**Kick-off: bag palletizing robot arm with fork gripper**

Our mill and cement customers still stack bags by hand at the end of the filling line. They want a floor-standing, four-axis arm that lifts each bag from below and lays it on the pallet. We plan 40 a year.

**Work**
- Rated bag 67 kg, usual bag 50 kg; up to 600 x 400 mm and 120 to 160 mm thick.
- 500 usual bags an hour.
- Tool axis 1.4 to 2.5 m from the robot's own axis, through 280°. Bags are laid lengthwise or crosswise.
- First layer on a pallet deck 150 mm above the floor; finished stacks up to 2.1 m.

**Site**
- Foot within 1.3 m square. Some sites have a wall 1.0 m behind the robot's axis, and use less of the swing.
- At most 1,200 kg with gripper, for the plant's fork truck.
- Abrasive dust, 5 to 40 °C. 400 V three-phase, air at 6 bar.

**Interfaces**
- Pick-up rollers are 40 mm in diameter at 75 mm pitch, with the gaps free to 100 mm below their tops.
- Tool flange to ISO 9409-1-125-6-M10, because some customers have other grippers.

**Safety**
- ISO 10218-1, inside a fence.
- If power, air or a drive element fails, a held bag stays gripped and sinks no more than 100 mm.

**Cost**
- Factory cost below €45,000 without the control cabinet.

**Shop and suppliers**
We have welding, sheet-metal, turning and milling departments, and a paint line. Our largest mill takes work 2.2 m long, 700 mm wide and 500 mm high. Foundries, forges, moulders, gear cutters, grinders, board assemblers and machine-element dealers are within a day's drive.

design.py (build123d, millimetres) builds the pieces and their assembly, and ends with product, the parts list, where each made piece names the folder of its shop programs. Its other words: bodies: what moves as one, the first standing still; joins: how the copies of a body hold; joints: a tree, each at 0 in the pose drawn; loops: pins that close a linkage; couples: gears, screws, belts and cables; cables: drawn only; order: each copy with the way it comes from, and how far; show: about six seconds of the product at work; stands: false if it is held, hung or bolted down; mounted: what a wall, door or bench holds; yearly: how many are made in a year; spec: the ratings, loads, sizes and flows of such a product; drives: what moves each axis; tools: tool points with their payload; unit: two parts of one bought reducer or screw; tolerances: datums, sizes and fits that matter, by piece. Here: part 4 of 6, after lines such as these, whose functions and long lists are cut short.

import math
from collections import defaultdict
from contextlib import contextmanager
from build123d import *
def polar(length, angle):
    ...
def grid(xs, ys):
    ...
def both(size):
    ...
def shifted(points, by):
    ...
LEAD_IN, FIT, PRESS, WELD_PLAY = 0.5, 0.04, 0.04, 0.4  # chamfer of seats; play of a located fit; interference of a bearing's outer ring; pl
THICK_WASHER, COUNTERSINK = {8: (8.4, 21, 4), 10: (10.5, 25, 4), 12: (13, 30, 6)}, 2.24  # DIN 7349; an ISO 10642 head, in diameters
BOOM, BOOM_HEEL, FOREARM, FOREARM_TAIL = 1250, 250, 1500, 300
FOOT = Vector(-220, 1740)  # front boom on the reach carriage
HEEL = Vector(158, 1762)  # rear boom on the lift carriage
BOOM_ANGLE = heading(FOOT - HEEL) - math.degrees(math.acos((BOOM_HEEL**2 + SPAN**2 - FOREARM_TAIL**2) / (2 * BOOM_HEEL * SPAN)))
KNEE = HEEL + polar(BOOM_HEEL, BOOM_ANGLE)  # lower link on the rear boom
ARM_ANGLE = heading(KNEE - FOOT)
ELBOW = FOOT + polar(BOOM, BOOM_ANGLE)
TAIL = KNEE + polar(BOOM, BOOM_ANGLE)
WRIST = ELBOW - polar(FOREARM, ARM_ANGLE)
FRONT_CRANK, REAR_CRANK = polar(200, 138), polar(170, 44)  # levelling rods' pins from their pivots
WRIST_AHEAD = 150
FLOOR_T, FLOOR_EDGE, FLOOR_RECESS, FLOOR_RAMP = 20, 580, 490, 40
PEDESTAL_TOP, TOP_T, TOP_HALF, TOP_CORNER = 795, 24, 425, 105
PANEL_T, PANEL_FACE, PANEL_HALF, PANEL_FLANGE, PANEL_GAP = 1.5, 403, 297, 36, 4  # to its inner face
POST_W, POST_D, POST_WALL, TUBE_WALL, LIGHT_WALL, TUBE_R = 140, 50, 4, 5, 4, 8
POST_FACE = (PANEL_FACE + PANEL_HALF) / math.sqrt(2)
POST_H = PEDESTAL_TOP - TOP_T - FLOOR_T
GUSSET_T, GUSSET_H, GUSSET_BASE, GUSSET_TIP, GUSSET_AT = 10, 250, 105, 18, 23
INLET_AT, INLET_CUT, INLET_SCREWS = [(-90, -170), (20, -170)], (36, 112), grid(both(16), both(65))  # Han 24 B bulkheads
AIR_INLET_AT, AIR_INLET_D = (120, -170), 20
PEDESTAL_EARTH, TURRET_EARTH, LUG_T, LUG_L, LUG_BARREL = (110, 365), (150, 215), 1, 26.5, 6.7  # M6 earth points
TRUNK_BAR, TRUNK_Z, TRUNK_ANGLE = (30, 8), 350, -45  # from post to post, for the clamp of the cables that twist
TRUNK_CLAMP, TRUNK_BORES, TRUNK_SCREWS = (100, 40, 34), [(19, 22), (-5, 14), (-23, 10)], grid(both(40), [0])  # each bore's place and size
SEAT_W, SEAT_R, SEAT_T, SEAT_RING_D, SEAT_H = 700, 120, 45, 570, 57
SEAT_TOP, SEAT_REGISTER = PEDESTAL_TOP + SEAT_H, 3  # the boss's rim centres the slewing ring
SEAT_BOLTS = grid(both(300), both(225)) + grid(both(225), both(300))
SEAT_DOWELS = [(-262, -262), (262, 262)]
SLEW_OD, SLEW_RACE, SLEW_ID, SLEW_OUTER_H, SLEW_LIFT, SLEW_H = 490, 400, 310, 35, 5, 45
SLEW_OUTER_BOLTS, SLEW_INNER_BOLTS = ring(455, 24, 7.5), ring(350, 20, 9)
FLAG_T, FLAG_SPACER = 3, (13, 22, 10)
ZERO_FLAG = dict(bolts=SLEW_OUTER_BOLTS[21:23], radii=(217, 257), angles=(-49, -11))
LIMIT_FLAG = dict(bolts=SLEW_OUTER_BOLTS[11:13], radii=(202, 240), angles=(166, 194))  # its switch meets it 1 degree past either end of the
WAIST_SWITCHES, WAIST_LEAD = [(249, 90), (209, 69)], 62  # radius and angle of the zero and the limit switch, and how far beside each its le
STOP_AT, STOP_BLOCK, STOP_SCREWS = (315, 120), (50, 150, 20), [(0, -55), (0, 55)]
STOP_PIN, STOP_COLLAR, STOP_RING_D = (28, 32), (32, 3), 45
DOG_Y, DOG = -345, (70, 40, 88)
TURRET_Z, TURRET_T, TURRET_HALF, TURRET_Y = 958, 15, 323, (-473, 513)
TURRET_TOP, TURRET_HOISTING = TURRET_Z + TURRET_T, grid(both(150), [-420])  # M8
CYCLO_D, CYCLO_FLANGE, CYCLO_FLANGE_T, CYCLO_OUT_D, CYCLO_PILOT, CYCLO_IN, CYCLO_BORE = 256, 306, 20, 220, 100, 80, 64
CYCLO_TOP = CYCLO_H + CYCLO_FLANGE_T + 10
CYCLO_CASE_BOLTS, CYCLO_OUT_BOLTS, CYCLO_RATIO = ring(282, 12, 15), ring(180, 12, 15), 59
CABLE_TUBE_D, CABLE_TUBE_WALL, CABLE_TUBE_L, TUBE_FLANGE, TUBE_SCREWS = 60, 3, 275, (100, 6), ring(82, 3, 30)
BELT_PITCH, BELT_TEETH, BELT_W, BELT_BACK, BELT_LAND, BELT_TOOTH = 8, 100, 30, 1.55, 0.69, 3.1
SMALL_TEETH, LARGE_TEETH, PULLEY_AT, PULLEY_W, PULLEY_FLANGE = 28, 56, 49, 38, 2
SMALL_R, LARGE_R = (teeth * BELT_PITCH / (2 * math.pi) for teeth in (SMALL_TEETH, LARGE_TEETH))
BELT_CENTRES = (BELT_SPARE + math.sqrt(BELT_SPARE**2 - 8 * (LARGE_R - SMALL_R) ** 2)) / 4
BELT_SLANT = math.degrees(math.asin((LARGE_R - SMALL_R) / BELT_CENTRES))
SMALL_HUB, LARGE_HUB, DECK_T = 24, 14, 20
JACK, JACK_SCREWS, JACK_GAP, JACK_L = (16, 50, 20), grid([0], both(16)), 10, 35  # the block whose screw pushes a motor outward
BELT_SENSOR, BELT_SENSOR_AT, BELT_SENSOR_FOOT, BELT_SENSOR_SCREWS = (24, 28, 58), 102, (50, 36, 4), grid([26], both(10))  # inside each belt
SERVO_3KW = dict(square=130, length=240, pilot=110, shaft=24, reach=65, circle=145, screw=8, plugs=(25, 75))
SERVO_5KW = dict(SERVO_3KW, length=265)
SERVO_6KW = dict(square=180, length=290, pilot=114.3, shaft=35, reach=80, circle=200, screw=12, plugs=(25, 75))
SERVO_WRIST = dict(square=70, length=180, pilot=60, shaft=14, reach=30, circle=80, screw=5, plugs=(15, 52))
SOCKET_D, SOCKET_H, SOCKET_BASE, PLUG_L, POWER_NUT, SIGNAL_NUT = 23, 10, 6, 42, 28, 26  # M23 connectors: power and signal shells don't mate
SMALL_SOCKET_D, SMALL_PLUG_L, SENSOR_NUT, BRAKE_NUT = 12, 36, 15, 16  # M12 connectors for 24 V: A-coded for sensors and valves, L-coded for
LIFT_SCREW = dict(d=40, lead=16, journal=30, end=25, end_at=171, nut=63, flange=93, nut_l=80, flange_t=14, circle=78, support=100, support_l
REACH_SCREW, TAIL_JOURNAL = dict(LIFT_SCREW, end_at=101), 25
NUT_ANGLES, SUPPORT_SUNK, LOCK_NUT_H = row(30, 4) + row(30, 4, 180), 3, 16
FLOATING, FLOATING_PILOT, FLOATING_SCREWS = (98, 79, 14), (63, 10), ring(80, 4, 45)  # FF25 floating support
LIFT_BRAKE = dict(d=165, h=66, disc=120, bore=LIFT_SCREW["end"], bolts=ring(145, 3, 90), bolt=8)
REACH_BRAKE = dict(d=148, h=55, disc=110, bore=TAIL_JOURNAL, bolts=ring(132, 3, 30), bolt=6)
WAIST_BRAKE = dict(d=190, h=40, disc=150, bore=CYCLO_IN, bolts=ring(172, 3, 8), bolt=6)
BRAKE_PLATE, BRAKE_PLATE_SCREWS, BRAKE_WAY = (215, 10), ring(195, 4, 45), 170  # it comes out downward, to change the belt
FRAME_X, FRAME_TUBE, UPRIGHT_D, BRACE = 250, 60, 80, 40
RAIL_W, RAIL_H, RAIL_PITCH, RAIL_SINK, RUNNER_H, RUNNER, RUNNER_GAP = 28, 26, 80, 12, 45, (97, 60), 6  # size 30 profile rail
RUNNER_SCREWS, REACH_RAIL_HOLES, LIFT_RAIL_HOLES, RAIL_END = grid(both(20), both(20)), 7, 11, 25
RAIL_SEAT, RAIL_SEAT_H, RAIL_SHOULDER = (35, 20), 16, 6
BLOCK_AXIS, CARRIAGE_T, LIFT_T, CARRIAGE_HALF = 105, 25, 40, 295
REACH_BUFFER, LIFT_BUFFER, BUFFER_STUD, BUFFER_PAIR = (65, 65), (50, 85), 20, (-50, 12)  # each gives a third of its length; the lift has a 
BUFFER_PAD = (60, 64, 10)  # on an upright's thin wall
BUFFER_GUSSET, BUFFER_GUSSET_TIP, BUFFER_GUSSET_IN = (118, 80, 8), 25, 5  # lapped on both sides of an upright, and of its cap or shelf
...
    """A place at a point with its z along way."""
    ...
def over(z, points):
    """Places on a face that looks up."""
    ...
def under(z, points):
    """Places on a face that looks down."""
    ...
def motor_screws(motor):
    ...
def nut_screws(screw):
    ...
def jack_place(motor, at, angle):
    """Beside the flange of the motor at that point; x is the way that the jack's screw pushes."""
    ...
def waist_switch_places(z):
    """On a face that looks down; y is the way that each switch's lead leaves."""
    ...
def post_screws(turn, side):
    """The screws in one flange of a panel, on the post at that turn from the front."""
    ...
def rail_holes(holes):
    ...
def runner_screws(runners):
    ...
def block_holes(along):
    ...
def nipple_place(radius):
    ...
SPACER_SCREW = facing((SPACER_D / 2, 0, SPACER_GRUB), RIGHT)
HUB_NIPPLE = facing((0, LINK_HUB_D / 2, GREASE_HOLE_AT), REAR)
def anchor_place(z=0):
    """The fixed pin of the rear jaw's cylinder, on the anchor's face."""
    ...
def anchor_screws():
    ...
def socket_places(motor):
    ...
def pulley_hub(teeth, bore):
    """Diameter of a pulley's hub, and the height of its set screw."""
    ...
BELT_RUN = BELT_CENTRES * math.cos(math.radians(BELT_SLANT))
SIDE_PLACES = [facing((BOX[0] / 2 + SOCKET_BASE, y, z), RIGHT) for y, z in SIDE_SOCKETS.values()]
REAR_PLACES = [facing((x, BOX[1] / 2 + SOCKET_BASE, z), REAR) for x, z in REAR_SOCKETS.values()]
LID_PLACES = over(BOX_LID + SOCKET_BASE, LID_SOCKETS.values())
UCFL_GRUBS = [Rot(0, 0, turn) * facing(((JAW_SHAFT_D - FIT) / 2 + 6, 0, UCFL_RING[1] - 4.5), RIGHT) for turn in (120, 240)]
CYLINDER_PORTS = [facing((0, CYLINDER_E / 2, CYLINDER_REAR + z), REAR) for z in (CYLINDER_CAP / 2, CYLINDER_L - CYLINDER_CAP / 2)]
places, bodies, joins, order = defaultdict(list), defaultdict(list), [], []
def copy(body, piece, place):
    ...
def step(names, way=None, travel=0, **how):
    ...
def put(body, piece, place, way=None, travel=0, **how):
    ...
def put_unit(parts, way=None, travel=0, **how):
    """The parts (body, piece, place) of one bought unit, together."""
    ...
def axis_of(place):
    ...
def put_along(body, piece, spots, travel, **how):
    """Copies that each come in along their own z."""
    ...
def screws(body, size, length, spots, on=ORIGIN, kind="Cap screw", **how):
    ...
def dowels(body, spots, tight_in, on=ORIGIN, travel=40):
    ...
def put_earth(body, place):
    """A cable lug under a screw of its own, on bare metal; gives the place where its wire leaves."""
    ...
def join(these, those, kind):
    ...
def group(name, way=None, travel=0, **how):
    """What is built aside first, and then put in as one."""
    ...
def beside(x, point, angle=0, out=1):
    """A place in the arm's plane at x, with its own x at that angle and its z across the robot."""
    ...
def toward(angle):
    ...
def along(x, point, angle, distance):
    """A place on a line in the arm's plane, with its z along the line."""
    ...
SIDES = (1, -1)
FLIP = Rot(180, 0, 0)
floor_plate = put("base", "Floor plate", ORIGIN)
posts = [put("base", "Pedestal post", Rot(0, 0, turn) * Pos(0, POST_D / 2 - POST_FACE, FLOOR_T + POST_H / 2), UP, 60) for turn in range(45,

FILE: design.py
for turn, post in zip(range(45, 360, 90), posts):
    for x in both(GUSSET_AT):
        join(put("base", "Gusset", Rot(0, 0, turn) * facing((x + GUSSET_T / 2, -POST_FACE, FLOOR_T), LEFT, FRONT), tuple(polar(1, turn - 90)), 150), [post, floor_plate], "weld")
on_trunk_bar = Rot(0, 0, TRUNK_ANGLE) * facing((0, -TRUNK_CLAMP[2] / 2, TRUNK_Z), REAR)
join(put("base", "Trunk bar", on_trunk_bar, UP, 500), posts[::2], "weld")
top_plate = put("base", "Top plate", Pos(0, 0, PEDESTAL_TOP - TOP_T), UP, 60)
join(top_plate, posts, "weld")
pedestal_earth = put_earth("base", facing((*PEDESTAL_EARTH, PEDESTAL_TOP - TOP_T), DOWN, LEFT))

# 2. Waist
on_pedestal, on_seat, on_turret = Pos(0, 0, PEDESTAL_TOP), Pos(0, 0, SEAT_TOP), Pos(0, 0, TURRET_TOP)
dowels("base", over(0, SEAT_DOWELS), top_plate, on_pedestal)
put("base", "Turntable seat", on_pedestal, UP, 60)
screws("base", 16, 50, over(SEAT_T - 17, SEAT_BOLTS), on_pedestal)
on_stop = on_pedestal * Pos(*STOP_AT, SEAT_T)
put("base", "Stop block", on_stop, UP, 40)
screws("base", 12, 40, over(STOP_BLOCK[2], STOP_SCREWS), on_stop, "Hex bolt")
for piece in ("Stop ring", "Stop pin"):
    put("base", piece, on_stop * Pos(0, 0, STOP_BLOCK[2]), UP, 70)
screws("base", 16, 90, over(STOP_BLOCK[2] + STOP_PIN[1], [(0, 0)]), on_stop)
put_unit([("base", "Slewing outer ring", on_seat), ("turret", "Slewing inner ring", on_seat)], UP, 80)
FLAG_BOLTS = ZERO_FLAG["bolts"] + LIMIT_FLAG["bolts"]
screws("base", 12, 60, over(SLEW_OUTER_H, [p for p in SLEW_OUTER_BOLTS if p not in FLAG_BOLTS]), on_seat)
put_along("base", "Flag spacer", [on_seat * spot for spot in over(SLEW_OUTER_H, FLAG_BOLTS)], 20)
on_flag = on_seat * Pos(0, 0, SLEW_OUTER_H + FLAG_SPACER[2])
for piece in ("Zero flag", "Limit flag"):
    put("base", piece, on_flag, UP, 20)
screws("base", 12, 70, over(FLAG_T, FLAG_BOLTS), on_flag)
put("turret", "Neck", on_seat * Pos(0, 0, SLEW_H), UP, 60)
put("turret", "Reducer shim", on_turret, UP, 20)

DRIVES = {  # each belt's plane: the origin on the large pulley's axis, x toward the motor
    "waist": facing((0, 0, DECK_Z), DOWN, polar(1, WAIST_MOTOR_ANGLE)),
    "reach": facing((0, FRAME_FRONT, REACH_SCREW_Z), FRONT, DOWN),
    "lift": facing((0, LIFT_SCREW_Y, DECK_Z), DOWN, LEFT),
}
LARGE_PHASE = Rot(0, 0, 90 - BELT_SLANT)  # the pulleys' grooves take the belt's teeth
SMALL_PHASE = Pos(BELT_CENTRES, 0, 0) * Rot(0, 0, 90 - BELT_SLANT - math.degrees(-BELT_RUN % BELT_PITCH / SMALL_R))
put_unit([("turret", "Cycloid case", on_seat), ("base", "Cycloid output", on_seat), ("waist input", "Cycloid input", facing(on_seat.position, UP, (DRIVES["waist"] * LARGE_PHASE).x_axis.direction))], UP, 200)
screws("turret", 10, 40, over(CYCLO_FLANGE_T, CYCLO_CASE_BOLTS), on_turret)
screws("base", 12, 80, under(0, CYCLO_OUT_BOLTS), on_pedestal)

# 3. Turret frame: one weldment (MAG). The bedding jig spans all four rail beds, and is located in the seat of the reach screw's support
reach_rails = [facing((side * FRAME_X, REACH_RAIL_Y, BEAM_TOP + RAIL_SEAT_H), UP, (0, side, 0)) for side in SIDES]
lift_rails = [facing((side * FRAME_X, UPRIGHT_REAR + RAIL_SEAT_H, LIFT_RAIL_Z), REAR, (0, 0, -side)) for side in SIDES]
on_front_plate = facing((0, FRAME_FRONT, REACH_SCREW_Z), FRONT)
on_cross_bar = Pos(0, CROSS_BAR_Y, CROSS_BAR_TOP)
post_tops = over(DECK_Z - DECK_T - DECK_SHIM, WAIST_POSTS + LIFT_POSTS)
waist_switches = waist_switch_places(TURRET_Z)
with group("turret frame", UP, 200):
    turret_plate = put("turret", "Turret plate", Pos(0, 0, TURRET_Z))
    join(put_along("turret", "Deck post", post_tops, 40), turret_plate, "weld")
    sills, beams, reach_seats, front_posts, packers = [], [], [], [], []
    for side, reach_rail, lift_rail in zip(SIDES, reach_rails, lift_rails):
        x, outside = side * FRAME_X, (side, 0, 0)
        sills.append(sill := put("turret", "Sill", facing((x, SILL_REAR, TURRET_TOP + FRAME_TUBE / 2), FRONT), outside, 150))
        join(sill, turret_plate, "weld")
        front_posts.append(put("turret", "Front post", Pos(x, FRAME_FRONT + FRAME_TUBE / 2, SILL_TOP), UP, 40))
        upright = put("turret", "Upright", Pos(x, UPRIGHT_REAR - UPRIGHT_D / 2, SILL_TOP), UP, 40)
        join([front_posts[-1], upright], sill, "weld")
        join(put("turret", "Brace", facing((x, UPRIGHT_FRONT - BRACE_RUN / 2, SILL_TOP + BRACE_RUN / 2), toward(45), toward(-45)), outside, 150), [sill, upright], "weld")
        beams.append(put("turret", "Beam", facing((x, UPRIGHT_FRONT, BEAM_TOP - FRAME_TUBE / 2), FRONT), outside, 150))
        join(beams[-1], [front_posts[-1], upright], "weld")
        reach_seats.append(put("turret", "Reach rail seat", reach_rail, UP, 40))
        join(reach_seats[-1], [beams[-1], upright], "weld")
        join(put("turret", "Lift rail seat", lift_rail, REAR, 40), upright, "weld")
        join(put("turret", "Buffer pad", facing((x, UPRIGHT_FRONT, BUFFER_Z), FRONT), FRONT, 40), upright, "weld")
        shelf = put("turret", "Buffer shelf", Pos(x, UPRIGHT_REAR, SHELF_TOP), REAR, 40)
        cap = put("turret", "Upright cap", facing((x, 0, FRAME_TOP - CAP_T / 2), (0, 0, side), outside), UP, 40)
        join([shelf, cap], upright, "weld")
        for abutment, top in ((shelf, SHELF_TOP), (cap, FRAME_TOP)):
            for flank in both(FRAME_TUBE / 2 + BUFFER_GUSSET[2] / 2):
                spot = facing((x + flank, UPRIGHT_FRONT + TUBE_R, top - BUFFER_GUSSET_IN), LEFT, REAR)
                join(put("turret", "Buffer gusset", spot, FRONT, 130), [upright, abutment], "weld")
        packers.append(put("turret", "Packer", on_cross_bar * Pos(x, 0, 0), outside, 60))
        join(packers[-1], beams[-1], "weld")
    join(put("turret", "Cross bar", on_cross_bar, FRONT, 150), packers, "weld")
    join(put("turret", "Dog rib", on_turret * Pos(0, DOG_Y), UP, 100), [turret_plate, *sills], "weld")
    join(put("turret", "Waist dog", Pos(0, DOG_Y, TURRET_Z), DOWN, 40), turret_plate, "weld")
    front_plate = put("turret", "Front plate", on_front_plate, FRONT, 60)
    join(front_plate, front_posts + beams + reach_seats, "weld")
    ear_ribs = step([copy("turret", "Ear rib", on_front_plate * facing((x, 0, DECK_T), LEFT, UP)) for x in both(RIB_HALF + RIB_T / 2)], FRONT, 30)
    join(ear_ribs, front_plate, "weld")
    for piece, height in (("Upper rib", FRONT_PLATE_BAND[1]), ("Lower rib", FRONT_PLATE_BAND[0] + RIB_T)):
        join(put("turret", piece, on_front_plate * facing((0, height, DECK_T), FRONT), FRONT, 100), [front_plate, *ear_ribs], "weld")
    for piece, rails in (("Reach bedding", reach_rails), ("Lift bedding", lift_rails)):
        for rail in rails:
            put("turret", piece, rail, in_place="poured")
    for switch in waist_switches:
        put("turret", "Waist switch", switch, DOWN, 20)
        screws("turret", 4, 30, over(SWITCH[2], SWITCH_SCREWS), switch)
        join(put("turret", "Lead bush", switch * facing((0, WAIST_LEAD, -TURRET_T), DOWN), UP, 10), turret_plate, "press")
put("turret", "Turret bedding", Pos(0, 0, TURRET_Z), in_place="poured")
screws("turret", 12, 110, over(0, SLEW_INNER_BOLTS), on_turret, path=[[0, 0, 270], [0, -235, 0], [0, 0, 600]])
turret_earth = put_earth("turret", on_turret * Pos(*TURRET_EARTH))
put_along("turret", "Deck shim", post_tops, 10)

plugs = {}  # the place where each cable leaves its plug


def put_plugs(body, names, spots):
    for name, spot in zip(names, spots):
        piece, length = {"power": ("Power plug", PLUG_L), "feedback": ("Signal plug", PLUG_L), "brake": ("Brake plug", SMALL_PLUG_L)}.get(name.split()[-1], ("Sensor plug", SMALL_PLUG_L))
        put_along(body, piece, [spot], 20)
        plugs[name] = spot * Pos(0, 0, length)


def screws_on_washers(body, size, length, spots):
    put_along(body, f"Thick washer M{size}", spots, 10)
    screws(body, size, length, [spot * Pos(0, 0, THICK_WASHER[size][2]) for spot in spots])


def put_pulley(body, piece, place, teeth, bore, way, travel):
    hub, screw_z = pulley_hub(teeth, bore)
    put(body, piece, place, way, travel)
    screws(body, 6, 12, [facing((hub / 2, 0, screw_z), RIGHT)], place, "Set screw")


def put_brake(drive, name, brake, place, length):
    disc = facing(place.position, axis_of(place), (DRIVES[drive] * LARGE_PHASE).x_axis.direction)
    put_unit([("turret", f"{name} body", place), ("waist input" if drive == "waist" else f"{drive} screw", f"{name} disc", disc)], axis_of(place), 100 if drive == "waist" else 60)
    screws("turret", brake["bolt"], length, over(brake["h"], brake["bolts"]), place)


belt_sensors = {drive: frame * Pos(BELT_SENSOR_AT, 0, DECK_T) for drive, frame in DRIVES.items()}


def put_motor(drive, name, motor, plug_way, jack_way, length):
    """A servomotor on its slotted plate, with its jack, pulley and plugs, and the sensor that watches its belt."""
    frame, rotor = DRIVES[drive], DRIVES[drive] * SMALL_PHASE
    case = facing(rotor.position, axis_of(frame), plug_way)
    put_unit([("turret", f"Servo {name} case", case), (f"{drive} rotor", f"Servo {name} rotor", rotor)], axis_of(frame * FLIP), motor["reach"] + 10)
    screws_on_washers("turret", motor["screw"], length, [case * spot for spot in over(DECK_T, motor_screws(motor))])
    jack = facing(rotor.position, axis_of(frame * FLIP), jack_way) * jack_place(motor, (0, 0), 0)
    with group(f"{drive} jack", axis_of(jack), 25):
        put("turret", "Jack block", jack)
        screws("turret", 8, JACK_L, [facing((JACK[0] / 2 + JACK_GAP - JACK_L, 0, JACK[2] / 2), LEFT)], jack, "Hex bolt")
    screws("turret", 6, 35, over(JACK[2], JACK_SCREWS), jack)
    put_pulley(f"{drive} rotor", f"Motor pulley {motor['shaft']}", rotor, SMALL_TEETH, motor["shaft"], axis_of(frame), 70)
    put_plugs("turret", (f"{drive} feedback", f"{drive} power"), [case * spot for spot in socket_places(motor)])
    put_along("turret", "Belt sensor", [belt_sensors[drive]], 60)
    screws("turret", 5, 16, over(BELT_SENSOR_FOOT[2], BELT_SENSOR_SCREWS), belt_sensors[drive])


on_waist_brake = on_seat * Pos(0, 0, CYCLO_TOP)
put_brake("waist", "Waist brake", WAIST_BRAKE, on_waist_brake, 50)
put_pulley("waist input", "Waist pulley", DRIVES["waist"] * LARGE_PHASE * Pos(0, 0, 2 * PULLEY_AT + PULLEY_W) * FLIP, LARGE_TEETH, CYCLO_IN, UP, 100)
on_deck = Pos(0, 0, DECK_Z)
with group("waist drive", UP, 100):
    put("turret", "Waist deck", on_deck)
    put_motor("waist", "5 kW", SERVO_5KW, FRONT, REAR, 40)
screws("turret", 10, 40, over(0, WAIST_POSTS), on_deck)
put("turret", "Belt", DRIVES["waist"], in_place="wound")
with group("cable tube", path=[[0, 0, CABLE_TUBE_L - 5], [0, -150, 0], [0, 0, 700]]):
    tube_top = on_deck * Pos(0, 0, 2 * TUBE_FLANGE[1])
    cable_tube = put("turret", "Cable tube", tube_top)
    join(cable_tube, put("turret", "Tube flange", on_deck, UP, 25), "weld")
    join(put_along("turret", "Edge bush", [tube_top, tube_top * Pos(0, 0, -CABLE_TUBE_L) * FLIP], 20), cable_tube, "press")
screws("turret", 6, 20, over(TUBE_FLANGE[1], TUBE_SCREWS), on_deck)


# 4. Rails, carriages and screws
def put_rail(drive, rail, holes, runners, way):
    """The runners are slid aside for the screws that they cover."""
    shifts = sorted(runners, key=lambda at: Vector(at).dot(Vector(way)))
    names = put_unit([("turret", f"{drive.title()} rail", rail)] + [(f"{drive} carriage", "Runner", Location(at, rail.orientation)) for at in shifts], axis_of(rail), 60)
    spots = [rail * spot for spot in over(RAIL_H - RAIL_SINK, rail_holes(holes))]
    covered = [any((spot.position - Vector(at)).length < RUNNER[0] / 2 + 12 for at in runners) for spot in spots]
    screws("turret", 8, 25, [spot for spot, hidden in zip(spots, covered) if not hidden])
    screws("turret", 8, 25, [spot for spot, hidden in zip(spots, covered) if hidden], aside={name: list(Vector(way) * shift) for name, shift in zip(names[1:], both(115))})


for side, reach_rail, lift_rail in zip(SIDES, reach_rails, lift_rails):
    x = side * FRAME_X
    put_rail("reach", reach_rail, REACH_RAIL_HOLES, [(x, FOOT.X + y, reach_rail.position.Z) for y in REACH_RUNNERS], REAR)
    put_rail("lift", lift_rail, LIFT_RAIL_HOLES, [(x, lift_rail.position.Y, HEEL.Y - z) for z in LIFT_RUNNERS], UP)
    put_along("turret", "Reach buffer", [facing((x, FRAME_FRONT, BUFFER_Z), REAR), facing((x, UPRIGHT_FRONT - BUFFER_PAD[2], BUFFER_Z), FRONT)], BUFFER_STUD + 3)
    put_along("turret", "Slide buffer", [Pos(x, BUFFER_Y, SHELF_TOP), *under(FRAME_TOP - CAP_T, [(x + side * aside, BUFFER_Y) for aside in BUFFER_PAIR])], BUFFER_STUD + 3)
reach_sensors = [facing((FRAME_X + FRAME_TUBE / 2, y, BEAM_TOP - 20), RIGHT, REAR) for y in REACH_SENSORS]
lift_sensors = [facing((FRAME_X + FRAME_TUBE / 2, UPRIGHT_REAR - 20, z), RIGHT, DOWN) for z in LIFT_SENSORS]
for sensor in reach_sensors + lift_sensors:
    put("turret", "Reference switch", sensor, RIGHT, 40)
    screws("turret", 5, 10, over(3, SENSOR_SCREWS), sensor)


def put_ball_screw(drive, screw, housing, nut):
    """On the bench: screw and nut, the nut's housing, and the fixed support with its lock nut."""
    name, turning, way = drive.title(), DRIVES[drive] * LARGE_PHASE, axis_of(DRIVES[drive])
    put_unit([(f"{drive} screw", f"{name} screw", turning), (f"{drive} carriage", f"{name} nut", nut)])
    put(f"{drive} carriage", housing, nut, way, 780)
    screws(f"{drive} carriage", 8, 30, over(screw["flange_t"], nut_screws(screw)), nut)
    put_unit([("turret", f"{name} support", DRIVES[drive]), (f"{drive} screw", f"{name} support rings", turning)], way, 220)
    put(f"{drive} screw", f"{name} lock nut", turning * Pos(0, 0, SUPPORT_SUNK), way, 180)


def put_key(drive, piece):
    turning = DRIVES[drive] * LARGE_PHASE
    put(f"{drive} screw", piece, turning, turning.x_axis.direction, 10)


def screw_support(drive, screw, length, *onward):
    """Its screws come in from either side of the ball screw."""
    frame = DRIVES[drive]
    spots = [frame * spot for spot in under(SUPPORT_SUNK - screw["support_l"], screw["bolts"])]
    for side in SIDES:
        screws("turret", screw["bolt"], length, [spot for spot in spots if spot.position.X * side > 0], path=[list(frame.z_axis.direction * -(length + 2)), [side * 150, 0, 0], *onward])


on_reach = Pos(0, FOOT.X, REACH_PLATE_Z)
put_motor("reach", "3 kW", SERVO_3KW, RIGHT, DOWN, 40)
with group("reach screw", path=[[0, 115, 0], [0, 0, 300]]):
    put_ball_screw("reach", REACH_SCREW, "Reach nut housing", facing((0, FOOT.X + NUT_HOUSING[1] / 2, REACH_SCREW_Z), REAR, LEFT))
screw_support("reach", REACH_SCREW, 55, [0, 0, 700])
on_tail = facing((0, TAIL_PLATE_Y, REACH_SCREW_Z), REAR)
with group("tail bearing", REAR, 80):
    put("turret", "Tail plate", on_tail)
    put_unit([("turret", "Floating support", on_tail), ("reach screw", "Floating ring", on_tail)], FRONT, 30)
    screws("turret", 6, 25, under(-FLOATING[2], FLOATING_SCREWS), on_tail)
join("Floating ring-1", "Reach screw-1", "press")
screws_on_washers("turret", 10, 35, [on_tail * spot for spot in over(TAIL_PLATE_T, TAIL_PLATE_SCREWS)])
put_key("reach", "Brake key")
on_reach_brake = on_tail * Pos(0, 0, TAIL_PLATE_T)
put_brake("reach", "Reach brake", REACH_BRAKE, on_reach_brake, 65)
put_key("reach", "Reach key")
put_pulley("reach screw", "Reach pulley", DRIVES["reach"] * LARGE_PHASE, LARGE_TEETH, REACH_SCREW["end"], FRONT, 70)
put("turret", "Belt", DRIVES["reach"], in_place="wound")
with group("reach carriage", UP, 100):
    dowels("reach carriage", over(CARRIAGE_T, block_holes(BLOCK_DOWELS) + grid(both(FRAME_X), [STRIKER_DOWEL])), put("reach carriage", "Reach carriage", on_reach), on_reach)
    on_grease = on_reach * Pos(*GREASE_AT, CARRIAGE_T)
    put("reach carriage", "Grease block", on_grease, UP, 30)
    screws("reach carriage", 5, 30, over(GREASE[2], GREASE_SCREWS), on_grease)
screws("reach carriage", 8, 25, over(CARRIAGE_T - 9, runner_screws(REACH_RUNNERS)), on_reach)
dowels("reach carriage", over(0, NUT_HOUSING_DOWELS), "Reach carriage-1", on_reach)
screws("reach carriage", 12, 35, over(CARRIAGE_T - 13, NUT_HOUSING_SCREWS), on_reach)
put_along("reach carriage", "Washer M12", [on_reach * spot for spot in over(CARRIAGE_T, NUT_HOUSING_BOLTS)], 10)
screws("reach carriage", 12, 50, over(CARRIAGE_T + 2.5, NUT_HOUSING_BOLTS), on_reach, "Hex bolt")
put_along("reach carriage", "Striker", [on_reach * spot for spot in over(CARRIAGE_T, grid(both(FRAME_X), [0]))], 30)
screws("reach carriage", 12, 90, over(CARRIAGE_T + STRIKER[1], grid(both(FRAME_X), STRIKER_SCREWS)), on_reach)

on_lift = facing((0, LIFT_PLATE_Y, HEEL.Y), REAR)
with group("lift carriage", REAR, 100):
    dowels("lift carriage", under(0, block_holes(BLOCK_DOWELS)), put("lift carriage", "Lift carriage", on_lift), on_lift)
screws("lift carriage", 8, 40, over(LIFT_T - 9, runner_screws(LIFT_RUNNERS)), on_lift)
with group("lift drive", path=[[0, 6, 0], [0, 0, 200], [0, 300, 0]]):
    put_ball_screw("lift", LIFT_SCREW, "Lift nut bracket", Pos(0, LIFT_SCREW_Y, HEEL.Y - NUT_BRACKET_Z + NUT_BRACKET[1] / 2))
    put("turret", "Lift deck", on_deck, DOWN, 200)
    screw_support("lift", LIFT_SCREW, 55, [0, 200, 0])
    put_key("lift", "Lift key")
    put_pulley("lift screw", "Lift pulley", DRIVES["lift"] * LARGE_PHASE, LARGE_TEETH, LIFT_SCREW["end"], DOWN, 130)
    put_motor("lift", "6 kW", SERVO_6KW, REAR, LEFT, 50)
screws("turret", 10, 40, over(0, LIFT_POSTS), on_deck)
put("turret", "Belt", DRIVES["lift"], in_place="wound")
on_brake = Pos(0, LIFT_SCREW_Y, TURRET_Z)
with group("screw brake", path=[[0, 0, -80], [0, 300, 0]]):
    put("turret", "Brake plate", on_brake)
    put_brake("lift", "Brake", LIFT_BRAKE, on_brake, 75)
screws("turret", 8, 20, under(-BRAKE_PLATE[1], BRAKE_PLATE_SCREWS), on_brake, "Hex bolt")

dowels("lift carriage", under(LIFT_T, shifted(NUT_BRACKET_DOWELS, (0, NUT_BRACKET_Z))), "Lift carriage-1", on_lift, travel=60)
screws("lift carriage", 12, 50, under(13, shifted(NUT_BRACKET_SCREWS, (0, NUT_BRACKET_Z))), on_lift, path=[[0, -70, 0], [0, 0, 700]])

on_box = on_deck * Pos(*BOX_AT, 0)
put("turret", "Junction box", on_box, UP, 60)
screws("turret", 5, 16, over(BOX_WALL, BOX_FEET), on_box)
put("turret", "Distribution board", on_box * Pos(0, 0, BOARD_Z), UP, 120)
screws("turret", 3, 8, over(BOARD_Z + BOARD_T, BOARD_SCREWS), on_box)
put("turret", "Junction lid", on_box * Pos(0, 0, BOX[2]), UP, 40)
screws("turret", 4, 16, over(BOX[2] + BOX_LID, BOX_LID_SCREWS), on_box)
put_plugs("turret", [f"box {name}" for name in LID_SOCKETS], [on_box * Pos(0, 0, BOX[2]) * spot for spot in LID_PLACES])
put_plugs("turret", [f"box {name}" for name in (*SIDE_SOCKETS, *REAR_SOCKETS)], [on_box * spot for spot in SIDE_PLACES + REAR_PLACES])


# 5. Booms, link and forearm
def put_bearings(body, fork, boss, pivot):
    """Two taper rollers back to back in a boss, the spacer between their cones, and their seals, lips outward."""
    for side in SIDES:
        spot, way = beside(side * BOSS_SHOULDER, pivot, out=side), (side, 0, 0)
        join(put_unit([(body, "Bearing cup", spot), (fork, "Bearing cone", spot)], way, 40)[0], boss, "press")
        join(put(body, "Shaft seal", spot * Pos(0, 0, BEARING_T + 2 + SEAL_T) * FLIP, way, 20), boss, "press")
        if side > 0:
            put(fork, "Cone spacer", beside(0, pivot), LEFT, 2 * BOSS_HALF)


def put_sleeves(fork, pivot, angle):
    for side in SIDES:
        spot = beside(side * CHEEK_X, pivot, angle, side)
        put(fork, "Pivot sleeve", spot, (side, 0, 0), 45)
        screws(fork, 5, 12, over(-5, SLEEVE_SCREWS), spot)


def put_cap(fork, pivot, side, bolt):
    spot = beside(side * PIVOT_END, pivot, out=side)
    put(fork, "Pivot cap", spot, (side, 0, 0), 20)
    screws(fork, 12, 35, over(CAP_H, [(0, 0)]), spot, bolt)


def put_end_washer(fork, pivot, x):
    spot = beside(x, pivot, out=math.copysign(1, x))
    put(fork, "End washer", spot, axis_of(spot), 20)
    screws(fork, 12, 30, over(WASHER_T, [(0, 0)]), spot, "Hex bolt")


def put_pivot(fork, pivot, angle):
    put_sleeves(fork, pivot, angle)
    put(fork, "Pivot shaft", beside(0, pivot, out=-1), RIGHT, 2 * CHEEK_X + 10)
    for side, bolt in zip(SIDES, ("Grease bolt", "Hex bolt")):
        put_cap(fork, pivot, side, bolt)


def weld_boom(body, cheek_piece, pivot):
    """Two cheeks and a box between them (MIG). The webs are welded through their depth, and from inside too at the box's ends, which the bulkheads
    then shut, welded all round; the toes there are ground and peened. The sleeves' seats are bored after welding."""
    frame, middle = beside(0, pivot, BOOM_ANGLE), sum(BOOM_BOX) / 2
    cheeks = [put(body, cheek_piece, beside(-CHEEK_X, pivot, BOOM_ANGLE, -1))]
    webs = [put(body, "Boom web", frame * facing((middle, side * (BOOM_HALF - 2), 0), (0, side, 0)), RIGHT, 40) for side in SIDES]
    stops = [put(body, "Boom stop", frame * facing((*BOOM_STOP_AT, 0), REAR), RIGHT, 40)] if cheek_piece == "Rear cheek" else []
    cheeks.append(put(body, cheek_piece, beside(CHEEK_X, pivot, BOOM_ANGLE), RIGHT, 40))
    ends = [put(body, "Boom bulkhead", frame * facing((middle + side * (BOOM_BOX[1] - middle - 5), 0, 0), (side, 0, 0), REAR),
                path=[list(Vector(toward(BOOM_ANGLE)) * side * 15), list(Vector(toward(BOOM_ANGLE - 90)) * 2 * BOOM_HALF)]) for side in SIDES]
    join(webs, cheeks + ends, "weld")
    join(ends + stops, cheeks, "weld")


def put_foot(boom, carriage, pivot, angle, blocks, radius):
    """The long shaft of a boom's foot, with a bearing block on each end; the shims are picked to set the preload."""
    put(boom, "Foot shaft", beside(0, pivot), RIGHT, 300)
    for side, block in zip(SIDES, blocks):
        way, spot = (side, 0, 0), beside(side * BLOCK_X, pivot, angle + 180 * (side < 0), side)
        on_spacer = beside(side * PIVOT_END, pivot, SPACER_GRUB_ANGLE, side)
        put(boom, "Foot spacer", on_spacer, way, 110)
        put(boom, "Shim ring", beside(side * (BLOCK_X + BLOCK_SEAT - BEARING_T - SHIM[1]), pivot, out=side), way, 30)
        with group(f"{boom} block {side}", way, 60):
            housing, inward = put(carriage, block, spot), (-side, 0, 0)
            join(put_unit([(carriage, "Bearing cup", spot * Pos(0, 0, BLOCK_SEAT) * FLIP), (boom, "Bearing cone", spot * Pos(0, 0, BLOCK_SEAT) * FLIP)], inward, 40)[0], housing, "press")
            if block != "Heel block":
                housing = put(carriage, "Seal retainer", spot * FLIP, inward, 20)
                screws(carriage, 6, 20, under(-RETAINER_T, RETAINER_SCREWS), spot)
            join(put(carriage, "Shaft seal", spot * Pos(0, 0, -1 - SEAL_T), inward, 20), housing, "press")
            put_along(carriage, "Grease nipple", [spot * nipple_place(radius)], 10)
        put_end_washer(boom, pivot, side * (BLOCK_X + BLOCK_SEAT))
        screws(boom, 6, 6, [SPACER_SCREW * Pos(0, 0, 6 - (SPACER_D - SHAFT_D + FIT) / 2)], on_spacer, "Set screw")
        put(carriage, "Bearing cover", spot * Pos(0, 0, BLOCK_T), way, 20)
        screws(carriage, 5, 12, over(BLOCK_T + END_COVER[1], END_COVER_SCREWS), spot)


with group("front boom", UP, 100):
    weld_boom("front boom", "Front cheek", FOOT)
    with group("lower link", toward(ARM_ANGLE), 200):
        on_foot_hub = beside(0, FOOT, ARM_ANGLE + BOOM_BUFFER_ANGLE)
        hubs = [put("lower link", "Link hub", on_foot_hub)]
        join(put("lower link", "Buffer saddle", on_foot_hub, on_foot_hub.x_axis.direction, 40), hubs, "weld")
        bars = step([copy("lower link", "Link bar", beside(x, (FOOT + KNEE) / 2, ARM_ANGLE)) for x in both(LINK_BAR[2])], toward(ARM_ANGLE), 40)
        hubs.append(put("lower link", "Link hub", beside(0, KNEE, ARM_ANGLE - 50), toward(ARM_ANGLE), 40))
        join(bars, hubs, "weld")
        put_bearings("lower link", "front boom", hubs[0], FOOT)
        put_bearings("lower link", "rear boom", hubs[1], KNEE)
        put_along("lower link", "Grease nipple", [hub * HUB_NIPPLE for hub in places["Link hub"]], 10)
        put_along("lower link", "Boom buffer", [on_foot_hub * facing((SADDLE_TOP, 0, 0), RIGHT)], BUFFER_STUD + 3)
        dust_rings = [beside(side * (CHEEK_X - CHEEK_T), FOOT, BOOM_ANGLE, side) for side in SIDES]
        put_along("front boom", "Dust ring", dust_rings, 20)
    screws("front boom", 5, 30, [shield * spot for shield in dust_rings for spot in over(CHEEK_T, DUST_RING_SCREWS)], kind="Button screw")
    put_sleeves("front boom", FOOT, BOOM_ANGLE)
    put_foot("front boom", "reach carriage", FOOT, 0, ("Horn block", "Shaft block"), BLOCK_R)
for side in SIDES:
    screws("reach carriage", 12, 50, under(0, [(x, y) for x, y in block_holes(BLOCK_SCREWS) if x * side > 0]), on_reach, path=[[0, 0, -200], [side * 300, 0, 0]])
with group("rear boom", path=[[0, -15, 0], [0, 0, 240], [0, -65, 0], [0, 0, 400]]):
    weld_boom("rear boom", "Rear cheek", KNEE)
    on_datum = beside(CHEEK_X, KNEE, BOOM_ANGLE) * facing((DATUM_AT, BOOM_HALF, -CHEEK_T / 2), REAR)
    put_along("rear boom", "Datum plate", [on_datum], 20)
    screws("rear boom", 6, 16, over(DATUM[2], grid(DATUM_SCREWS, [0])), on_datum, "Button screw")
    put("rear boom", "Heel tube", beside(-BOSS_SHOULDER - BEARING_T, HEEL), toward(BOOM_ANGLE + 180), 120)
    put_sleeves("rear boom", HEEL, BOOM_ANGLE)
    put_foot("rear boom", "lift carriage", HEEL, 90, ("Heel block", "Heel block"), HEEL_BLOCK_R)
screws("lift carriage", 12, 50, over(LIFT_T - 13, block_holes(BLOCK_SCREWS)), on_lift)
put_pivot("rear boom", KNEE, BOOM_ANGLE)

on_forearm, arm_up = beside(0, ELBOW, ARM_ANGLE), toward(ARM_ANGLE + 90)
with group("forearm", toward(BOOM_ANGLE), 250):  # one weldment (MAG)
    walls = [put("forearm", "Forearm side", on_forearm * Pos(0, 0, -ARM_HALF))]
    strips = [put("forearm", piece, on_forearm, RIGHT, 150) for piece in ("Forearm back", "Forearm belly")]
    walls.append(put("forearm", "Forearm side", on_forearm * Pos(0, 0, ARM_HALF - ARM_T), RIGHT, 40))
    join(strips, walls, "weld")
    fins = step([copy("forearm", "Forearm fin", on_forearm * Pos(0, 0, z)) for z in (-ROOF_HALF, ROOF_HALF - ROOF_T)], arm_up, 40)
    join(fins, [strips[0], put("forearm", "Forearm roof", on_forearm, arm_up, 40)], "weld")
    bosses = [put("forearm", "Forearm boss", beside(0, pivot), RIGHT, 2 * BOSS_HALF + 10) for pivot in (TAIL, ELBOW, WRIST)]
    join(bosses, walls, "weld")
    for boss, fork, pivot in zip(bosses, ("rear boom", "front boom", "wrist"), (TAIL, ELBOW, WRIST)):
        put_bearings("forearm", fork, boss, pivot)
put_pivot("rear boom", TAIL, BOOM_ANGLE)
put_sleeves("front boom", ELBOW, BOOM_ANGLE)

# 6. Wrist
on_wrist = Pos(0, WRIST.X, WRIST.Y)
on_reducer = on_wrist * Pos(0, -WRIST_AHEAD, WRIST_BOSS_Z)
on_tool = on_reducer * Pos(0, 0, -PLANET_OUT_H - FLANGE_H)
on_switch = on_wrist * Pos(*SWITCH_AT, WRIST_BASE) * FLIP
wrist_clamp = on_wrist * facing((0, -WRIST_AHEAD - WRIST_HALF - WRIST_CLAMP_OUT, WRIST_CLAMP_Z), UP, REAR)


def put_clamp(body, piece, spot, bore, stud):
    """A pipe clamp on a stud; the stud runs along the clamp's x."""
    root = spot * facing((bore / 2 + CLAMP_T + 1.5, 0, 0), LEFT)
    screws(body, 8, stud, [root], kind="Stud")
    put(body, "Nut M8", root * Pos(0, 0, 1.5 - CLAMP_BOSS) * FLIP, axis_of(root), 20)
    return put(body, piece, spot, axis_of(root), 15)


with group("wrist", FRONT, 200):
    put("wrist", "Wrist housing", on_wrist)
    put_unit([("wrist", "Planetary case", on_reducer), ("gripper", "Planetary output", on_reducer), ("wrist rotor", "Planetary input", on_reducer)], DOWN, PLANET_TOP + 10)
    screws("wrist", 5, 20, under(0, PLANET_SCREWS), on_reducer)
    wrist_motor = on_reducer * facing((0, 0, PLANET_TOP), DOWN, FRONT)
    put_unit([("wrist", "Wrist servo case", wrist_motor), ("wrist rotor", "Wrist servo rotor", wrist_motor * Rot(0, 0, -90))], UP, 160)
    screws("wrist", 5, 20, under(-2 * SERVO_WRIST["screw"], motor_screws(SERVO_WRIST)), wrist_motor)
    put_plugs("wrist", ("wrist feedback", "wrist power"), [wrist_motor * spot for spot in socket_places(SERVO_WRIST)])
    put("wrist", "Wrist switch", on_switch, DOWN, 20)
    screws("wrist", 4, 30, over(SWITCH[2], SWITCH_SCREWS), on_switch)
    with group("tool flange", DOWN, 30):  # its dowel is pressed in on the bench, with the flange's back on an anvil, so the reducer's bearing takes none of the force
        dowels("gripper", under(0, [FLANGE_DOWEL]), put("gripper", "Tool flange", on_tool), on_tool)
    screws("gripper", 8, 20, under(FLANGE_RECESS[1] + FLANGE_SINK, PLANET_OUT_SCREWS), on_tool)
    put_clamp("wrist", "Rod clamp", wrist_clamp, ROD_D, 40)
put_pivot("wrist", WRIST, 0)

# 7. Levelling linkage
FOOT_PIN, REAR_PIN, FRONT_PIN, WRIST_PIN = FOOT + REAR_CRANK, ELBOW + REAR_CRANK, ELBOW + FRONT_CRANK, WRIST + FRONT_CRANK
ROD_ANGLE = ARM_ANGLE + 180  # down the front rod


def put_rod_end(rod, pin_body, x, pin, angle):
    out = toward(angle + 180)
    put(rod, "Thin nut M16", along(x, pin, angle, EYE_NUT - THIN_NUT), out, 20)
    put_unit([(rod, "Rod end eye", beside(x, pin, angle)), (pin_body, "Rod end ball", beside(x, pin, angle))], out, 50)


def weld_rod(body, piece, plug, x, pin, angle, length, collar):
    """A tube with a tapped plug in each end (MAG); length runs from the pin to the far plug's face."""
    tube = put(body, piece, along(x, pin, angle, EYE_NUT + collar))
    join(put_along(body, plug, [along(x, pin, angle, EYE_NUT) * FLIP, along(x, pin, angle, length)], PLUG_SPIGOT + 10), tube, "weld")
    return tube


def bolt_rod_end(x, pin):
    on_ball = beside(x - EYE_BALL_W / 2, pin, out=-1)
    put_along("elbow plate", "Washer M10", [on_ball], 10)
    screws("elbow plate", 10, 55, over(2, [(0, 0)]), on_ball, "Hex bolt")


put("front boom", "Elbow ring", beside(PIVOT_END, ELBOW), RIGHT, 20)
conduit_clamps = [along(FRONT_ROD_X + out, FRONT_PIN, ROD_ANGLE, distance) * Rot(0, 0, 180) for distance, out in CONDUIT_CLAMPS]
with group("levelling linkage", UP, 250):
    elbow_plate = put("elbow plate", "Elbow plate", beside(PLATE_X, ELBOW))
    for x, way in ((HUB_X, LEFT), (HUB_END - BALL_T, RIGHT)):
        join(put_unit([("elbow plate", "Elbow bearing outer", beside(x, ELBOW)), ("front boom", "Elbow bearing inner", beside(x, ELBOW))], way, 40)[0], elbow_plate, "press")
        if way == LEFT:
            put("front boom", "Elbow tube", beside(HUB_X + BALL_T, ELBOW), RIGHT, 70)
    put_along("elbow plate", "Rod pin", [beside(x + EYE_BALL_W / 2, pin, out=-1) for x, pin in ((FRONT_ROD_X, FRONT_PIN), (REAR_ROD_X, REAR_PIN))], 15)
    with group("rear rod", LEFT, 25):
        weld_rod("rear rod", "Rear rod tube", "Long rod plug", REAR_ROD_X, FOOT_PIN, BOOM_ANGLE, BOOM - EYE_NUT, LONG_PLUG[1])
        put_rod_end("rear rod", "reach carriage", REAR_ROD_X, FOOT_PIN, BOOM_ANGLE)
        put_rod_end("rear rod", "elbow plate", REAR_ROD_X, REAR_PIN, BOOM_ANGLE + 180)
    bolt_rod_end(REAR_ROD_X, REAR_PIN)
    with group("front rod", LEFT, 25):
        head_top = KNUCKLE_TOP + BRIDGE_T + ROD_HEAD[2]
        tube = weld_rod("front rod", "Front rod tube", "Short rod plug", FRONT_ROD_X, FRONT_PIN, ROD_ANGLE, FOREARM - head_top, PLUG_COLLAR)
        for distance, _ in CONDUIT_CLAMPS:
            join(put("front rod", "Rod clamp", along(FRONT_ROD_X, FRONT_PIN, ROD_ANGLE, distance), toward(ROD_ANGLE), FOREARM - distance), tube, "clamp")
        for spot, (_, out) in zip(conduit_clamps, CONDUIT_CLAMPS):
            clamp = put_clamp("front rod", "Conduit clamp", spot, CONDUIT_D + 1, out - 46)
        join(put("front rod", "Conduit fitting", conduit_clamps[-1], toward(ROD_ANGLE), 40), clamp, "clamp")
        put_rod_end("front rod", "elbow plate", FRONT_ROD_X, FRONT_PIN, ROD_ANGLE)
        screws("front rod", 16, 55, [along(FRONT_ROD_X, WRIST_PIN, ARM_ANGLE, head_top - 25) * FLIP], kind="Stud")
        with group("yoke", toward(ROD_ANGLE), 40):
            on_yoke = beside(0, WRIST_PIN, ARM_ANGLE)
            join(put("front rod", "Knuckle bridge", on_yoke), put("front rod", "Rod head", along(FRONT_ROD_X, WRIST_PIN, ARM_ANGLE, KNUCKLE_TOP + BRIDGE_T), toward(ARM_ANGLE), 20), "weld")
            for side, piece in zip(SIDES, ("Right knuckle", "Left knuckle")):
                spot = beside(side * KNUCKLE_X, WRIST_PIN, ARM_ANGLE, side)
                knuckle_plate = put("front rod", piece, spot, (side, 0, 0), 40)
                screws("front rod", 8, 20, [facing((x, KNUCKLE_HALF + BRIDGE_T, side * (KNUCKLE_X + KNUCKLE_T / 2)), REAR) for x in KNUCKLE_SCREWS], on_yoke, "Button screw")
                top, length, kind = (head_top - 9, 50, "Cap screw") if side > 0 else (KNUCKLE_TOP + BRIDGE_T, 20, "Button screw")
                screws("front rod", 8, length, [facing((top, y, side * (KNUCKLE_X + KNUCKLE_T / 2)), RIGHT) for y in KNUCKLE_END_SCREWS], on_yoke, kind)
                seated = spot * Pos(0, 0, KNUCKLE_SEAT)
                join(put_unit([("front rod", "Knuckle bearing outer", seated), ("wrist", "Knuckle bearing inner", seated)], (side, 0, 0), 30)[0], knuckle_plate, "press")
    bolt_rod_end(FRONT_ROD_X, FRONT_PIN)
put("front boom", "Elbow shaft", beside(0, ELBOW), RIGHT, 300)
put_cap("front boom", ELBOW, -1, "Grease bolt")
put_end_washer("front boom", ELBOW, HUB_END)
for side in SIDES:
    spot = beside(side * (KNUCKLE_X + KNUCKLE_SEAT + KNUCKLE_BEARING[2]), WRIST_PIN, out=side)
    put("wrist", "Knuckle pin", spot, (side, 0, 0), 45)
    screws("wrist", 12, 50, over(PIN_HEAD, [(0, 0)]), spot, "Hex bolt")
put("reach carriage", "Horn spacer", beside(BLOCK_X, FOOT_PIN, out=-1), UP, 60)
put("reach carriage", "Horn pin", beside(BLOCK_X + BLOCK_T, FOOT_PIN), RIGHT, 90)
on_horn_pin = beside(REAR_ROD_X - EYE_BALL_W / 2, FOOT_PIN, out=-1)
put("reach carriage", "Washer M10", on_horn_pin, path=[[-5, 0, 0], [0, 0, 600]])
screws("reach carriage", 10, 16, over(2, [(0, 0)]), on_horn_pin, "Hex bolt", path=[[-20, 0, 0], list(Vector(toward(BOOM_ANGLE + 180)) * 60), [300, 0, 0]])
# The conduit slides through a ring behind the cover's notch; a loop under the front plate holds the 160 that it pays out at full reach and height
conduit_guide = on_front_plate * facing((CONDUIT_GUIDE[0], CONDUIT_GUIDE[1] - REACH_SCREW_Z, DECK_T + CONDUIT_GUIDE[2]), FRONT, DOWN)
put_clamp("turret", "Conduit guide", conduit_guide, GUIDE_D, 55)
on_brace = facing((FRAME_X, UPRIGHT_FRONT - BRACE_RUN / 2, SILL_TOP + BRACE_RUN / 2), toward(45), RIGHT)
conduit_start = on_brace * Pos(-BRACE / 2 - CLAMP_NUT - CLAMP_BOSS - CLAMP_T - (CONDUIT_D + 1) / 2, 0, 0)
clamp = put_clamp("turret", "Conduit clamp", conduit_start, CONDUIT_D + 1, 65)
put_along("turret", "Nut M8", [on_brace * facing((BRACE / 2, 0, 0), RIGHT)], 15)
join(clamp, put("turret", "Conduit fitting", conduit_start, path=[[0, 70, 70], [0, 0, -150], [300, 0, 0]]), "clamp")

# 8. Gripper
JAWS = {"rear": on_tool, "front": on_tool * Rot(0, 0, 180)}
JAW = Vector(JAW_Y, JAW_Z)
manifolds = [frame * beside(GRIP_PLATE[0] / 2, Vector(0, GRIP_BEAM_Z + SPLITTER_Z)) for frame in JAWS.values()]
on_valves, on_io_box = on_tool * Pos(*VALVES_AT, 0) * Rot(0, 180, 0), on_tool * Pos(*IO_BOX_AT, VALVE_SHELF_T)
on_regulator = on_valves * Pos(*REGULATOR_AT, VALVES[2])
jaw_cylinders, check_valves, press_cylinders = {}, {}, {}


def put_fork_pin(body, place):
    put(body, "Shoulder screw", place, axis_of(place), 70)
    put_along(body, "Thin nut M16", [place * FLIP], 25)

def build_jaw(name, frame):
    """A jaw on its two hangers, with its cylinder and the cylinder's anchor."""
    jaw, across = f"{name} jaw", frame.x_axis.direction
    on_jaw = frame * beside(0, JAW, JAW_LEAN)
    outward = on_jaw.x_axis.direction
    anchor = anchor_place(JAW_Z + LEVER_TIP.Y)
    jaw_cylinders[name] = frame * facing((CYLINDER_X, anchor.Y, anchor.Z), REAR)
    check_valves[name] = facing((jaw_cylinders[name] * CYLINDER_PORTS[0]).position, DOWN, LEFT)
    jaw_shaft = put(jaw, "Jaw shaft", on_jaw)
    lever = put(jaw, "Jaw lever", on_jaw * Pos(0, 0, LEVER_X - LEVER_T), across, 170)
    join(put(jaw, "Spring pin", on_jaw * facing((0, 0, CYLINDER_X), RIGHT, UP), outward, 60), [jaw_shaft, lever], "press")
    put_unit([(f"{name} barrel", "Jaw cylinder", jaw_cylinders[name]), (f"{name} piston", "Jaw piston", jaw_cylinders[name])], UP, 60)
    put_along(f"{name} barrel", "Check valve", [check_valves[name]], 15)
    put_fork_pin(jaw, frame * beside(LEVER_X - LEVER_T, JAW + LEVER_TIP))
    put("gripper", "Cylinder anchor", frame * facing(anchor, RIGHT, REAR), UP, 80)
    put_fork_pin("gripper", frame * facing(anchor, RIGHT) * Pos(0, 0, -LEVER_T))
    for side in SIDES:
        with group(f"{name} hanger {side}", across * side, 100):
            put("gripper", "Hanger", frame * beside(side * (GRIP_PLATE[0] + HANGER_T) / 2 - HANGER_T / 2, Vector()))
            unit = frame * beside(side * GRIP_PLATE[0] / 2, JAW, 90, -side)
            put_unit([("gripper", "Flange bearing housing", unit), (jaw, "Flange bearing ring", unit)], axis_of(unit), 30)
            put_along("gripper", "Washer M12", [unit * spot for spot in over(UCFL_T, grid(UCFL_BOLTS, [0]))], 20)
            screws("gripper", 12, 30, over(UCFL_T + 2.5, grid(UCFL_BOLTS, [0])), unit, "Hex bolt")
            foot = frame * facing((side * (GRIP_PLATE[0] / 2 + HANGER_T), PRESS_AT[1], PRESS_Z), (0, -side, 0), (side, 0, 0))
            put("gripper", "Press foot", foot, across * side, 30)
            screws("gripper", 6, 16, [facing((PRESS_FOOT_T, y, z), RIGHT) for z, y in PRESS_FOOT_SCREWS], foot)
        screws(jaw, 6, 6, UCFL_GRUBS, unit, "Set screw")
        middle = side * (JAW_ARM_X + JAW_ARM_T / 2)
        arm = put(jaw, "Swing arm", on_jaw * Pos(0, 0, middle - JAW_ARM_T / 2), across * side, 40)
        join(put(jaw, "Spring pin", on_jaw * facing((0, 0, middle), RIGHT, UP), outward, 90), [jaw_shaft, arm], "press")
    step([copy(jaw, "Tine bar", on_jaw * facing((JAW_LEG[0], -y, 0), RIGHT, UP)) for y in JAW_BARS], -outward, 30)
    screws(jaw, 6, 40, [facing((sum(JAW_LEG[:2]), -y, z), RIGHT) for y, z in grid(JAW_BARS, both(JAW_ARM_X + JAW_ARM_T / 2))], on_jaw)
    step([copy(jaw, "Tine", on_jaw * Pos(0, 0, z)) for z in TINES], -outward, 30)
    screws(jaw, 6, 16, [facing((JAW_LEG[0] - JAW_BAR[2] - TINE_T, -y, z), LEFT) for y, z in grid(JAW_BARS, TINES)], on_jaw, "Button screw")


def build_press(name, frame):
    press, rods = f"{name} press", grid(both(PRESS_AT[0]), [PRESS_AT[1]])
    for x, y in rods:
        spot = facing((frame * Pos(x, y, PRESS_Z)).position, DOWN, polar(1, 45 if (frame * Pos(x, y)).position.X > 0 else 225))
        press_cylinders[name, spot.position.X > 0] = spot
        put_unit([("gripper", "Press cylinder", spot), (press, "Press rod", spot)], UP, 200)
        put("gripper", "Nose nut", spot * Pos(0, 0, PRESS_FOOT_T), DOWN, 175)
    put_along(press, "Thin nut M10x1.25", [frame * spot for spot in under(PRESS_BAR_Z + COUPLING_H + PRESS_NUT, rods)], 25)
    couplings = [frame * spot for spot in over(PRESS_BAR_Z, rods)]
    step([copy(press, "Rod coupling", spot) for spot in couplings], DOWN, 25)
    put(press, "Press bar", frame * Pos(0, PRESS_AT[1], PRESS_BAR_Z), DOWN, 30)
    for side, coupling in zip(both(1), couplings):
        screws(press, 5, 16, over(COUPLING[2], COUPLING_SCREWS), coupling, path=[[0, 0, 20], list(frame.y_axis.direction * -60), list(frame.x_axis.direction * side * 300)])


put("gripper", "Gripper plate", on_tool, DOWN, 30)
screws("gripper", 10, 30, under(-GRIP_PLATE[2], FLANGE_SCREWS), on_tool, "Countersunk screw")
with group("gripper", DOWN, 100):  # built and tried on the bench
    put("gripper", "Cross plate", JAWS["rear"])
    step([copy("gripper", "Gripper beam", on_tool * Pos(x, 0, GRIP_BEAM_Z)) for x in both(GRIP_BEAM_X)], DOWN, 30)
    put("gripper", "Cross plate", JAWS["front"], UP, 30)
    screws("gripper", 8, 30, [frame * spot for frame in JAWS.values() for spot in over(0, grid(both(GRIP_BEAM_X), CROSS_PLATE_SCREWS))], kind="Countersunk screw")
    for piece, manifold in zip(("Air manifold", "End manifold"), manifolds):
        put("gripper", piece, manifold, axis_of(manifold), 30)
    screws("gripper", 5, 30, [manifold * spot for manifold in manifolds for spot in over(SPLITTER[2], SPLITTER_SCREWS)])
    for name, frame in JAWS.items():
        with group(f"{name} jaw", frame.y_axis.direction, 560):
            build_jaw(name, frame)
        screws("gripper", 10, 30, over(0, anchor_screws()), frame, "Countersunk screw")
        screws("gripper", 8, 30, [facing((side * (GRIP_PLATE[0] / 2 + HANGER_T), y, GRIP_BEAM_Z + z), (side, 0, 0)) for side in SIDES for y, z in HANGER_SCREWS], frame, "Button screw")
    for name, frame in JAWS.items():
        build_press(name, frame)
    with group("valves", FRONT, 200):
        shelf = put("gripper", "Valve shelf", on_tool)
        join(put("gripper", "Lead bush", on_tool * Pos(*LEAD_AT, VALVE_SHELF_T), UP, 10), shelf, "press")
        put("gripper", "Valve island", on_valves, DOWN, 30)
        screws("gripper", 5, 12, over(VALVE_SHELF_T, shifted(VALVES_SCREWS, VALVES_AT)), on_tool)
        put("gripper", "Press regulator", on_regulator, DOWN, 30)
        screws("gripper", 4, 30, over(REGULATOR[2], REGULATOR_SCREWS), on_regulator)
        put("gripper", "Sensor box", on_io_box, UP, 30)
        put_along("gripper", "Nut M4", [on_io_box * spot for spot in under(-VALVE_SHELF_T, IO_BOX_SCREWS)], 10)
        screws("gripper", 4, 12, over(3, IO_BOX_SCREWS), on_io_box)
    screws("gripper", 5, 12, over(VALVE_SHELF_T, SHELF_SCREWS), on_tool)
for side in SIDES:  # turning the wrist brings each out from under the housing
    screws("gripper", 8, 30, over(0, grid(both(GRIP_BEAM_X), [y for y in GRIP_PLATE_SCREWS if y * side > 0])), on_tool, path=[[0, 0, 36], [0, side * 300, 0]])

# 9. Covers and panels. A cover is three folded sheets, tacked on a buck and TIG-welded in short runs along the folds that stiffen them
standoffs = [on_front_plate * spot for spot in over(DECK_T, grid(both(FRAME_X), [COVER_SCREW_Z - REACH_SCREW_Z]))] + [facing((x, LIFT_DECK_Y[1], DECK_Z - DECK_T / 2), REAR) for x in both(FRAME_X)]
put_along("turret", "Standoff", standoffs, 20)
laps = [[facing((0, COVER_FRONT, z), FRONT) for z in LAP_FRONT_Z], [facing((0, COVER_REAR, z), REAR) for z in LAP_REAR_Z]]
for side, hand in ((-1, "Left"), (1, "Right")):
    with group(f"{hand.lower()} cover", (side, 0, 0), 450):
        shell = put("turret", f"{hand} side cover", beside(side * COVER_X, Vector()))
        bands = [put("turret", f"{hand} {end} cover", beside(0, Vector()), (-side, 0, 0), 40) for end in ("front", "rear")]
        join(bands[0], [bands[1], shell], "weld")
        join(bands[1], shell, "weld")
        for (y, z), way, band in zip(COVER_SIDE, ((side, -1, -1), (side, 1, -1), (side, 1, 1)), (bands[0], bands[1], bands[1])):
            middle = Vector(side * (COVER_X - FACET), y, z) + Vector(way) * FACET / 3
            join(put("turret", "Corner facet", facing(middle, way, (-way[0], -way[1], 2 * way[2])), Vector(way).normalized(), 30), [shell, band], "weld")
        if side < 0:
            for tabs, band in zip(laps, bands):
                join(step([copy("turret", "Lap tab", tab) for tab in tabs], RIGHT, 60), band, "weld")
        skin = beside(side * (COVER_X + COVER_T), Vector(PLATE_AT), out=side)
        put("turret", "Doubler", skin * Pos(0, 0, -COVER_T - DOUBLER[2]), (-side, 0, 0), 40)
        put("turret", "Name plate", skin, (side, 0, 0), 20)
        put_along("turret", "Rivet", [skin * spot for spot in over(0, DOUBLER_RIVETS) + over(NAME_PLATE[2], NAME_RIVETS)], 10)
screws("turret", 8, 16, [spot * Pos(0, 0, STANDOFF[1] + COVER_T) for spot in standoffs], kind="Button screw")
screws("turret", 5, 8, [tab * Pos(LAP_SCREW, 0, COVER_T) for tabs in laps for tab in tabs], kind="Button screw")
put_along("turret", "Eye bolt", over(FRAME_TOP + COVER_T, grid(both(FRAME_X), [EYE_Y])), 40)
put_along("base", "Trunk clamp", [on_trunk_bar], 30)
screws("base", 6, 45, over(TRUNK_CLAMP[2], TRUNK_SCREWS), on_trunk_bar)
panels = [Rot(0, 0, turn) * Pos(0, 0, FLOOR_T + POST_H / 2) for turn in range(0, 360, 90)]
inlets = [panels[2] * facing((x, -PANEL_FACE - PANEL_T, z), FRONT) for x, z in (*INLET_AT, AIR_INLET_AT)]
for k, panel in enumerate(panels):
    out = -panel.y_axis.direction
    if k == 2:
        with group("inlet panel", out, 100):
            put("base", "Inlet panel", panel)
            put_along("base", "Inlet", inlets[:2], 30)
            put_along("base", "Nut M4", [inlet * spot for inlet in inlets[:2] for spot in under(-PANEL_T, INLET_SCREWS)], 10)
            screws("base", 4, 12, [inlet * spot for inlet in inlets[:2] for spot in over(4, INLET_SCREWS)])
            put_along("base", "Air inlet", inlets[2:], 30)
            put_along("base", "Air inlet nut", [inlets[2] * Pos(0, 0, -PANEL_T) * FLIP], 30)
    else:
        put("base", "Panel", panel, out, 100)
    screws("base", 6, 8, post_screws(45, -1) + post_screws(-45, 1), panel, "Button screw")


# Cables and tubes


def flow(*stops):
    """Stops (body, point) or (body, point, way) along a cable; where no way is given, it runs from the stop before to the one after."""
    points = [Vector(stop[1]) for stop in stops]
    runs = [(after - point).normalized() for point, after in zip(points, points[1:])] or [None]
    ways = [Vector(stop[2]) if stop[2:] else before + after for stop, before, after in zip(stops, runs[:1] + runs, runs + runs[-1:])]
    return [(stop[0], point, way.normalized()) for stop, point, way in zip(stops, points, ways)]


def cable(d, finish, *stops):
    return {"d": d, "finish": finish, "through": [[body, [round(v, 2) for v in point], [round(v, 4) for v in way]] for body, point, way in flow(*stops)]}


def on(body, *points):
    return [(body, point) for point in points]


def out_of(body, place, ahead=0):
    return (body, (place * Pos(0, 0, ahead)).position, axis_of(place))


def into(body, place, ahead=0):
    return (body, (place * Pos(0, 0, ahead)).position, axis_of(place * FLIP))


def strand(stops, side, out):
    """A cable that lies beside a line in the arm's plane."""
    return [(body, point + Vector(side, 0, 0) + Vector(RIGHT).cross(way).normalized() * out, way) for body, point, way in flow(*stops)]


ORANGE, GREEN, GREY, BLUE, BLACK, EARTH = "#f07d1e plastic", "#7cc46e plastic", "#8d8a88 plastic", "#1f7fe0 plastic", "black plastic", "#9cc020 plastic"
CONDUIT = [into("turret", conduit_start), ("turret", (189, -200, 1121), toward(225)), ("turret", (187, -350, 1056), FRONT), ("turret", (186, -474, 1107), toward(135)), ("turret", (185, -525, 1231), UP), into("turret", conduit_guide), ("turret", (185, -540, 1690)),
           *on("front boom", (190, -540, 1950), (195, -628, 2225), (200, -736, 2410), (205, -882, 2566), (210, -1094, 2612)), ("front rod", (218, -1330, 2570)),
           *[out_of("front rod", spot) for spot in conduit_clamps]]
SLACK = [("front rod", (164, -2005, 1985)), *on("wrist", (160, -2076, 1810), (145, -2180, 1717), (122, -2303, 1686), (75, -2400, 1712))]
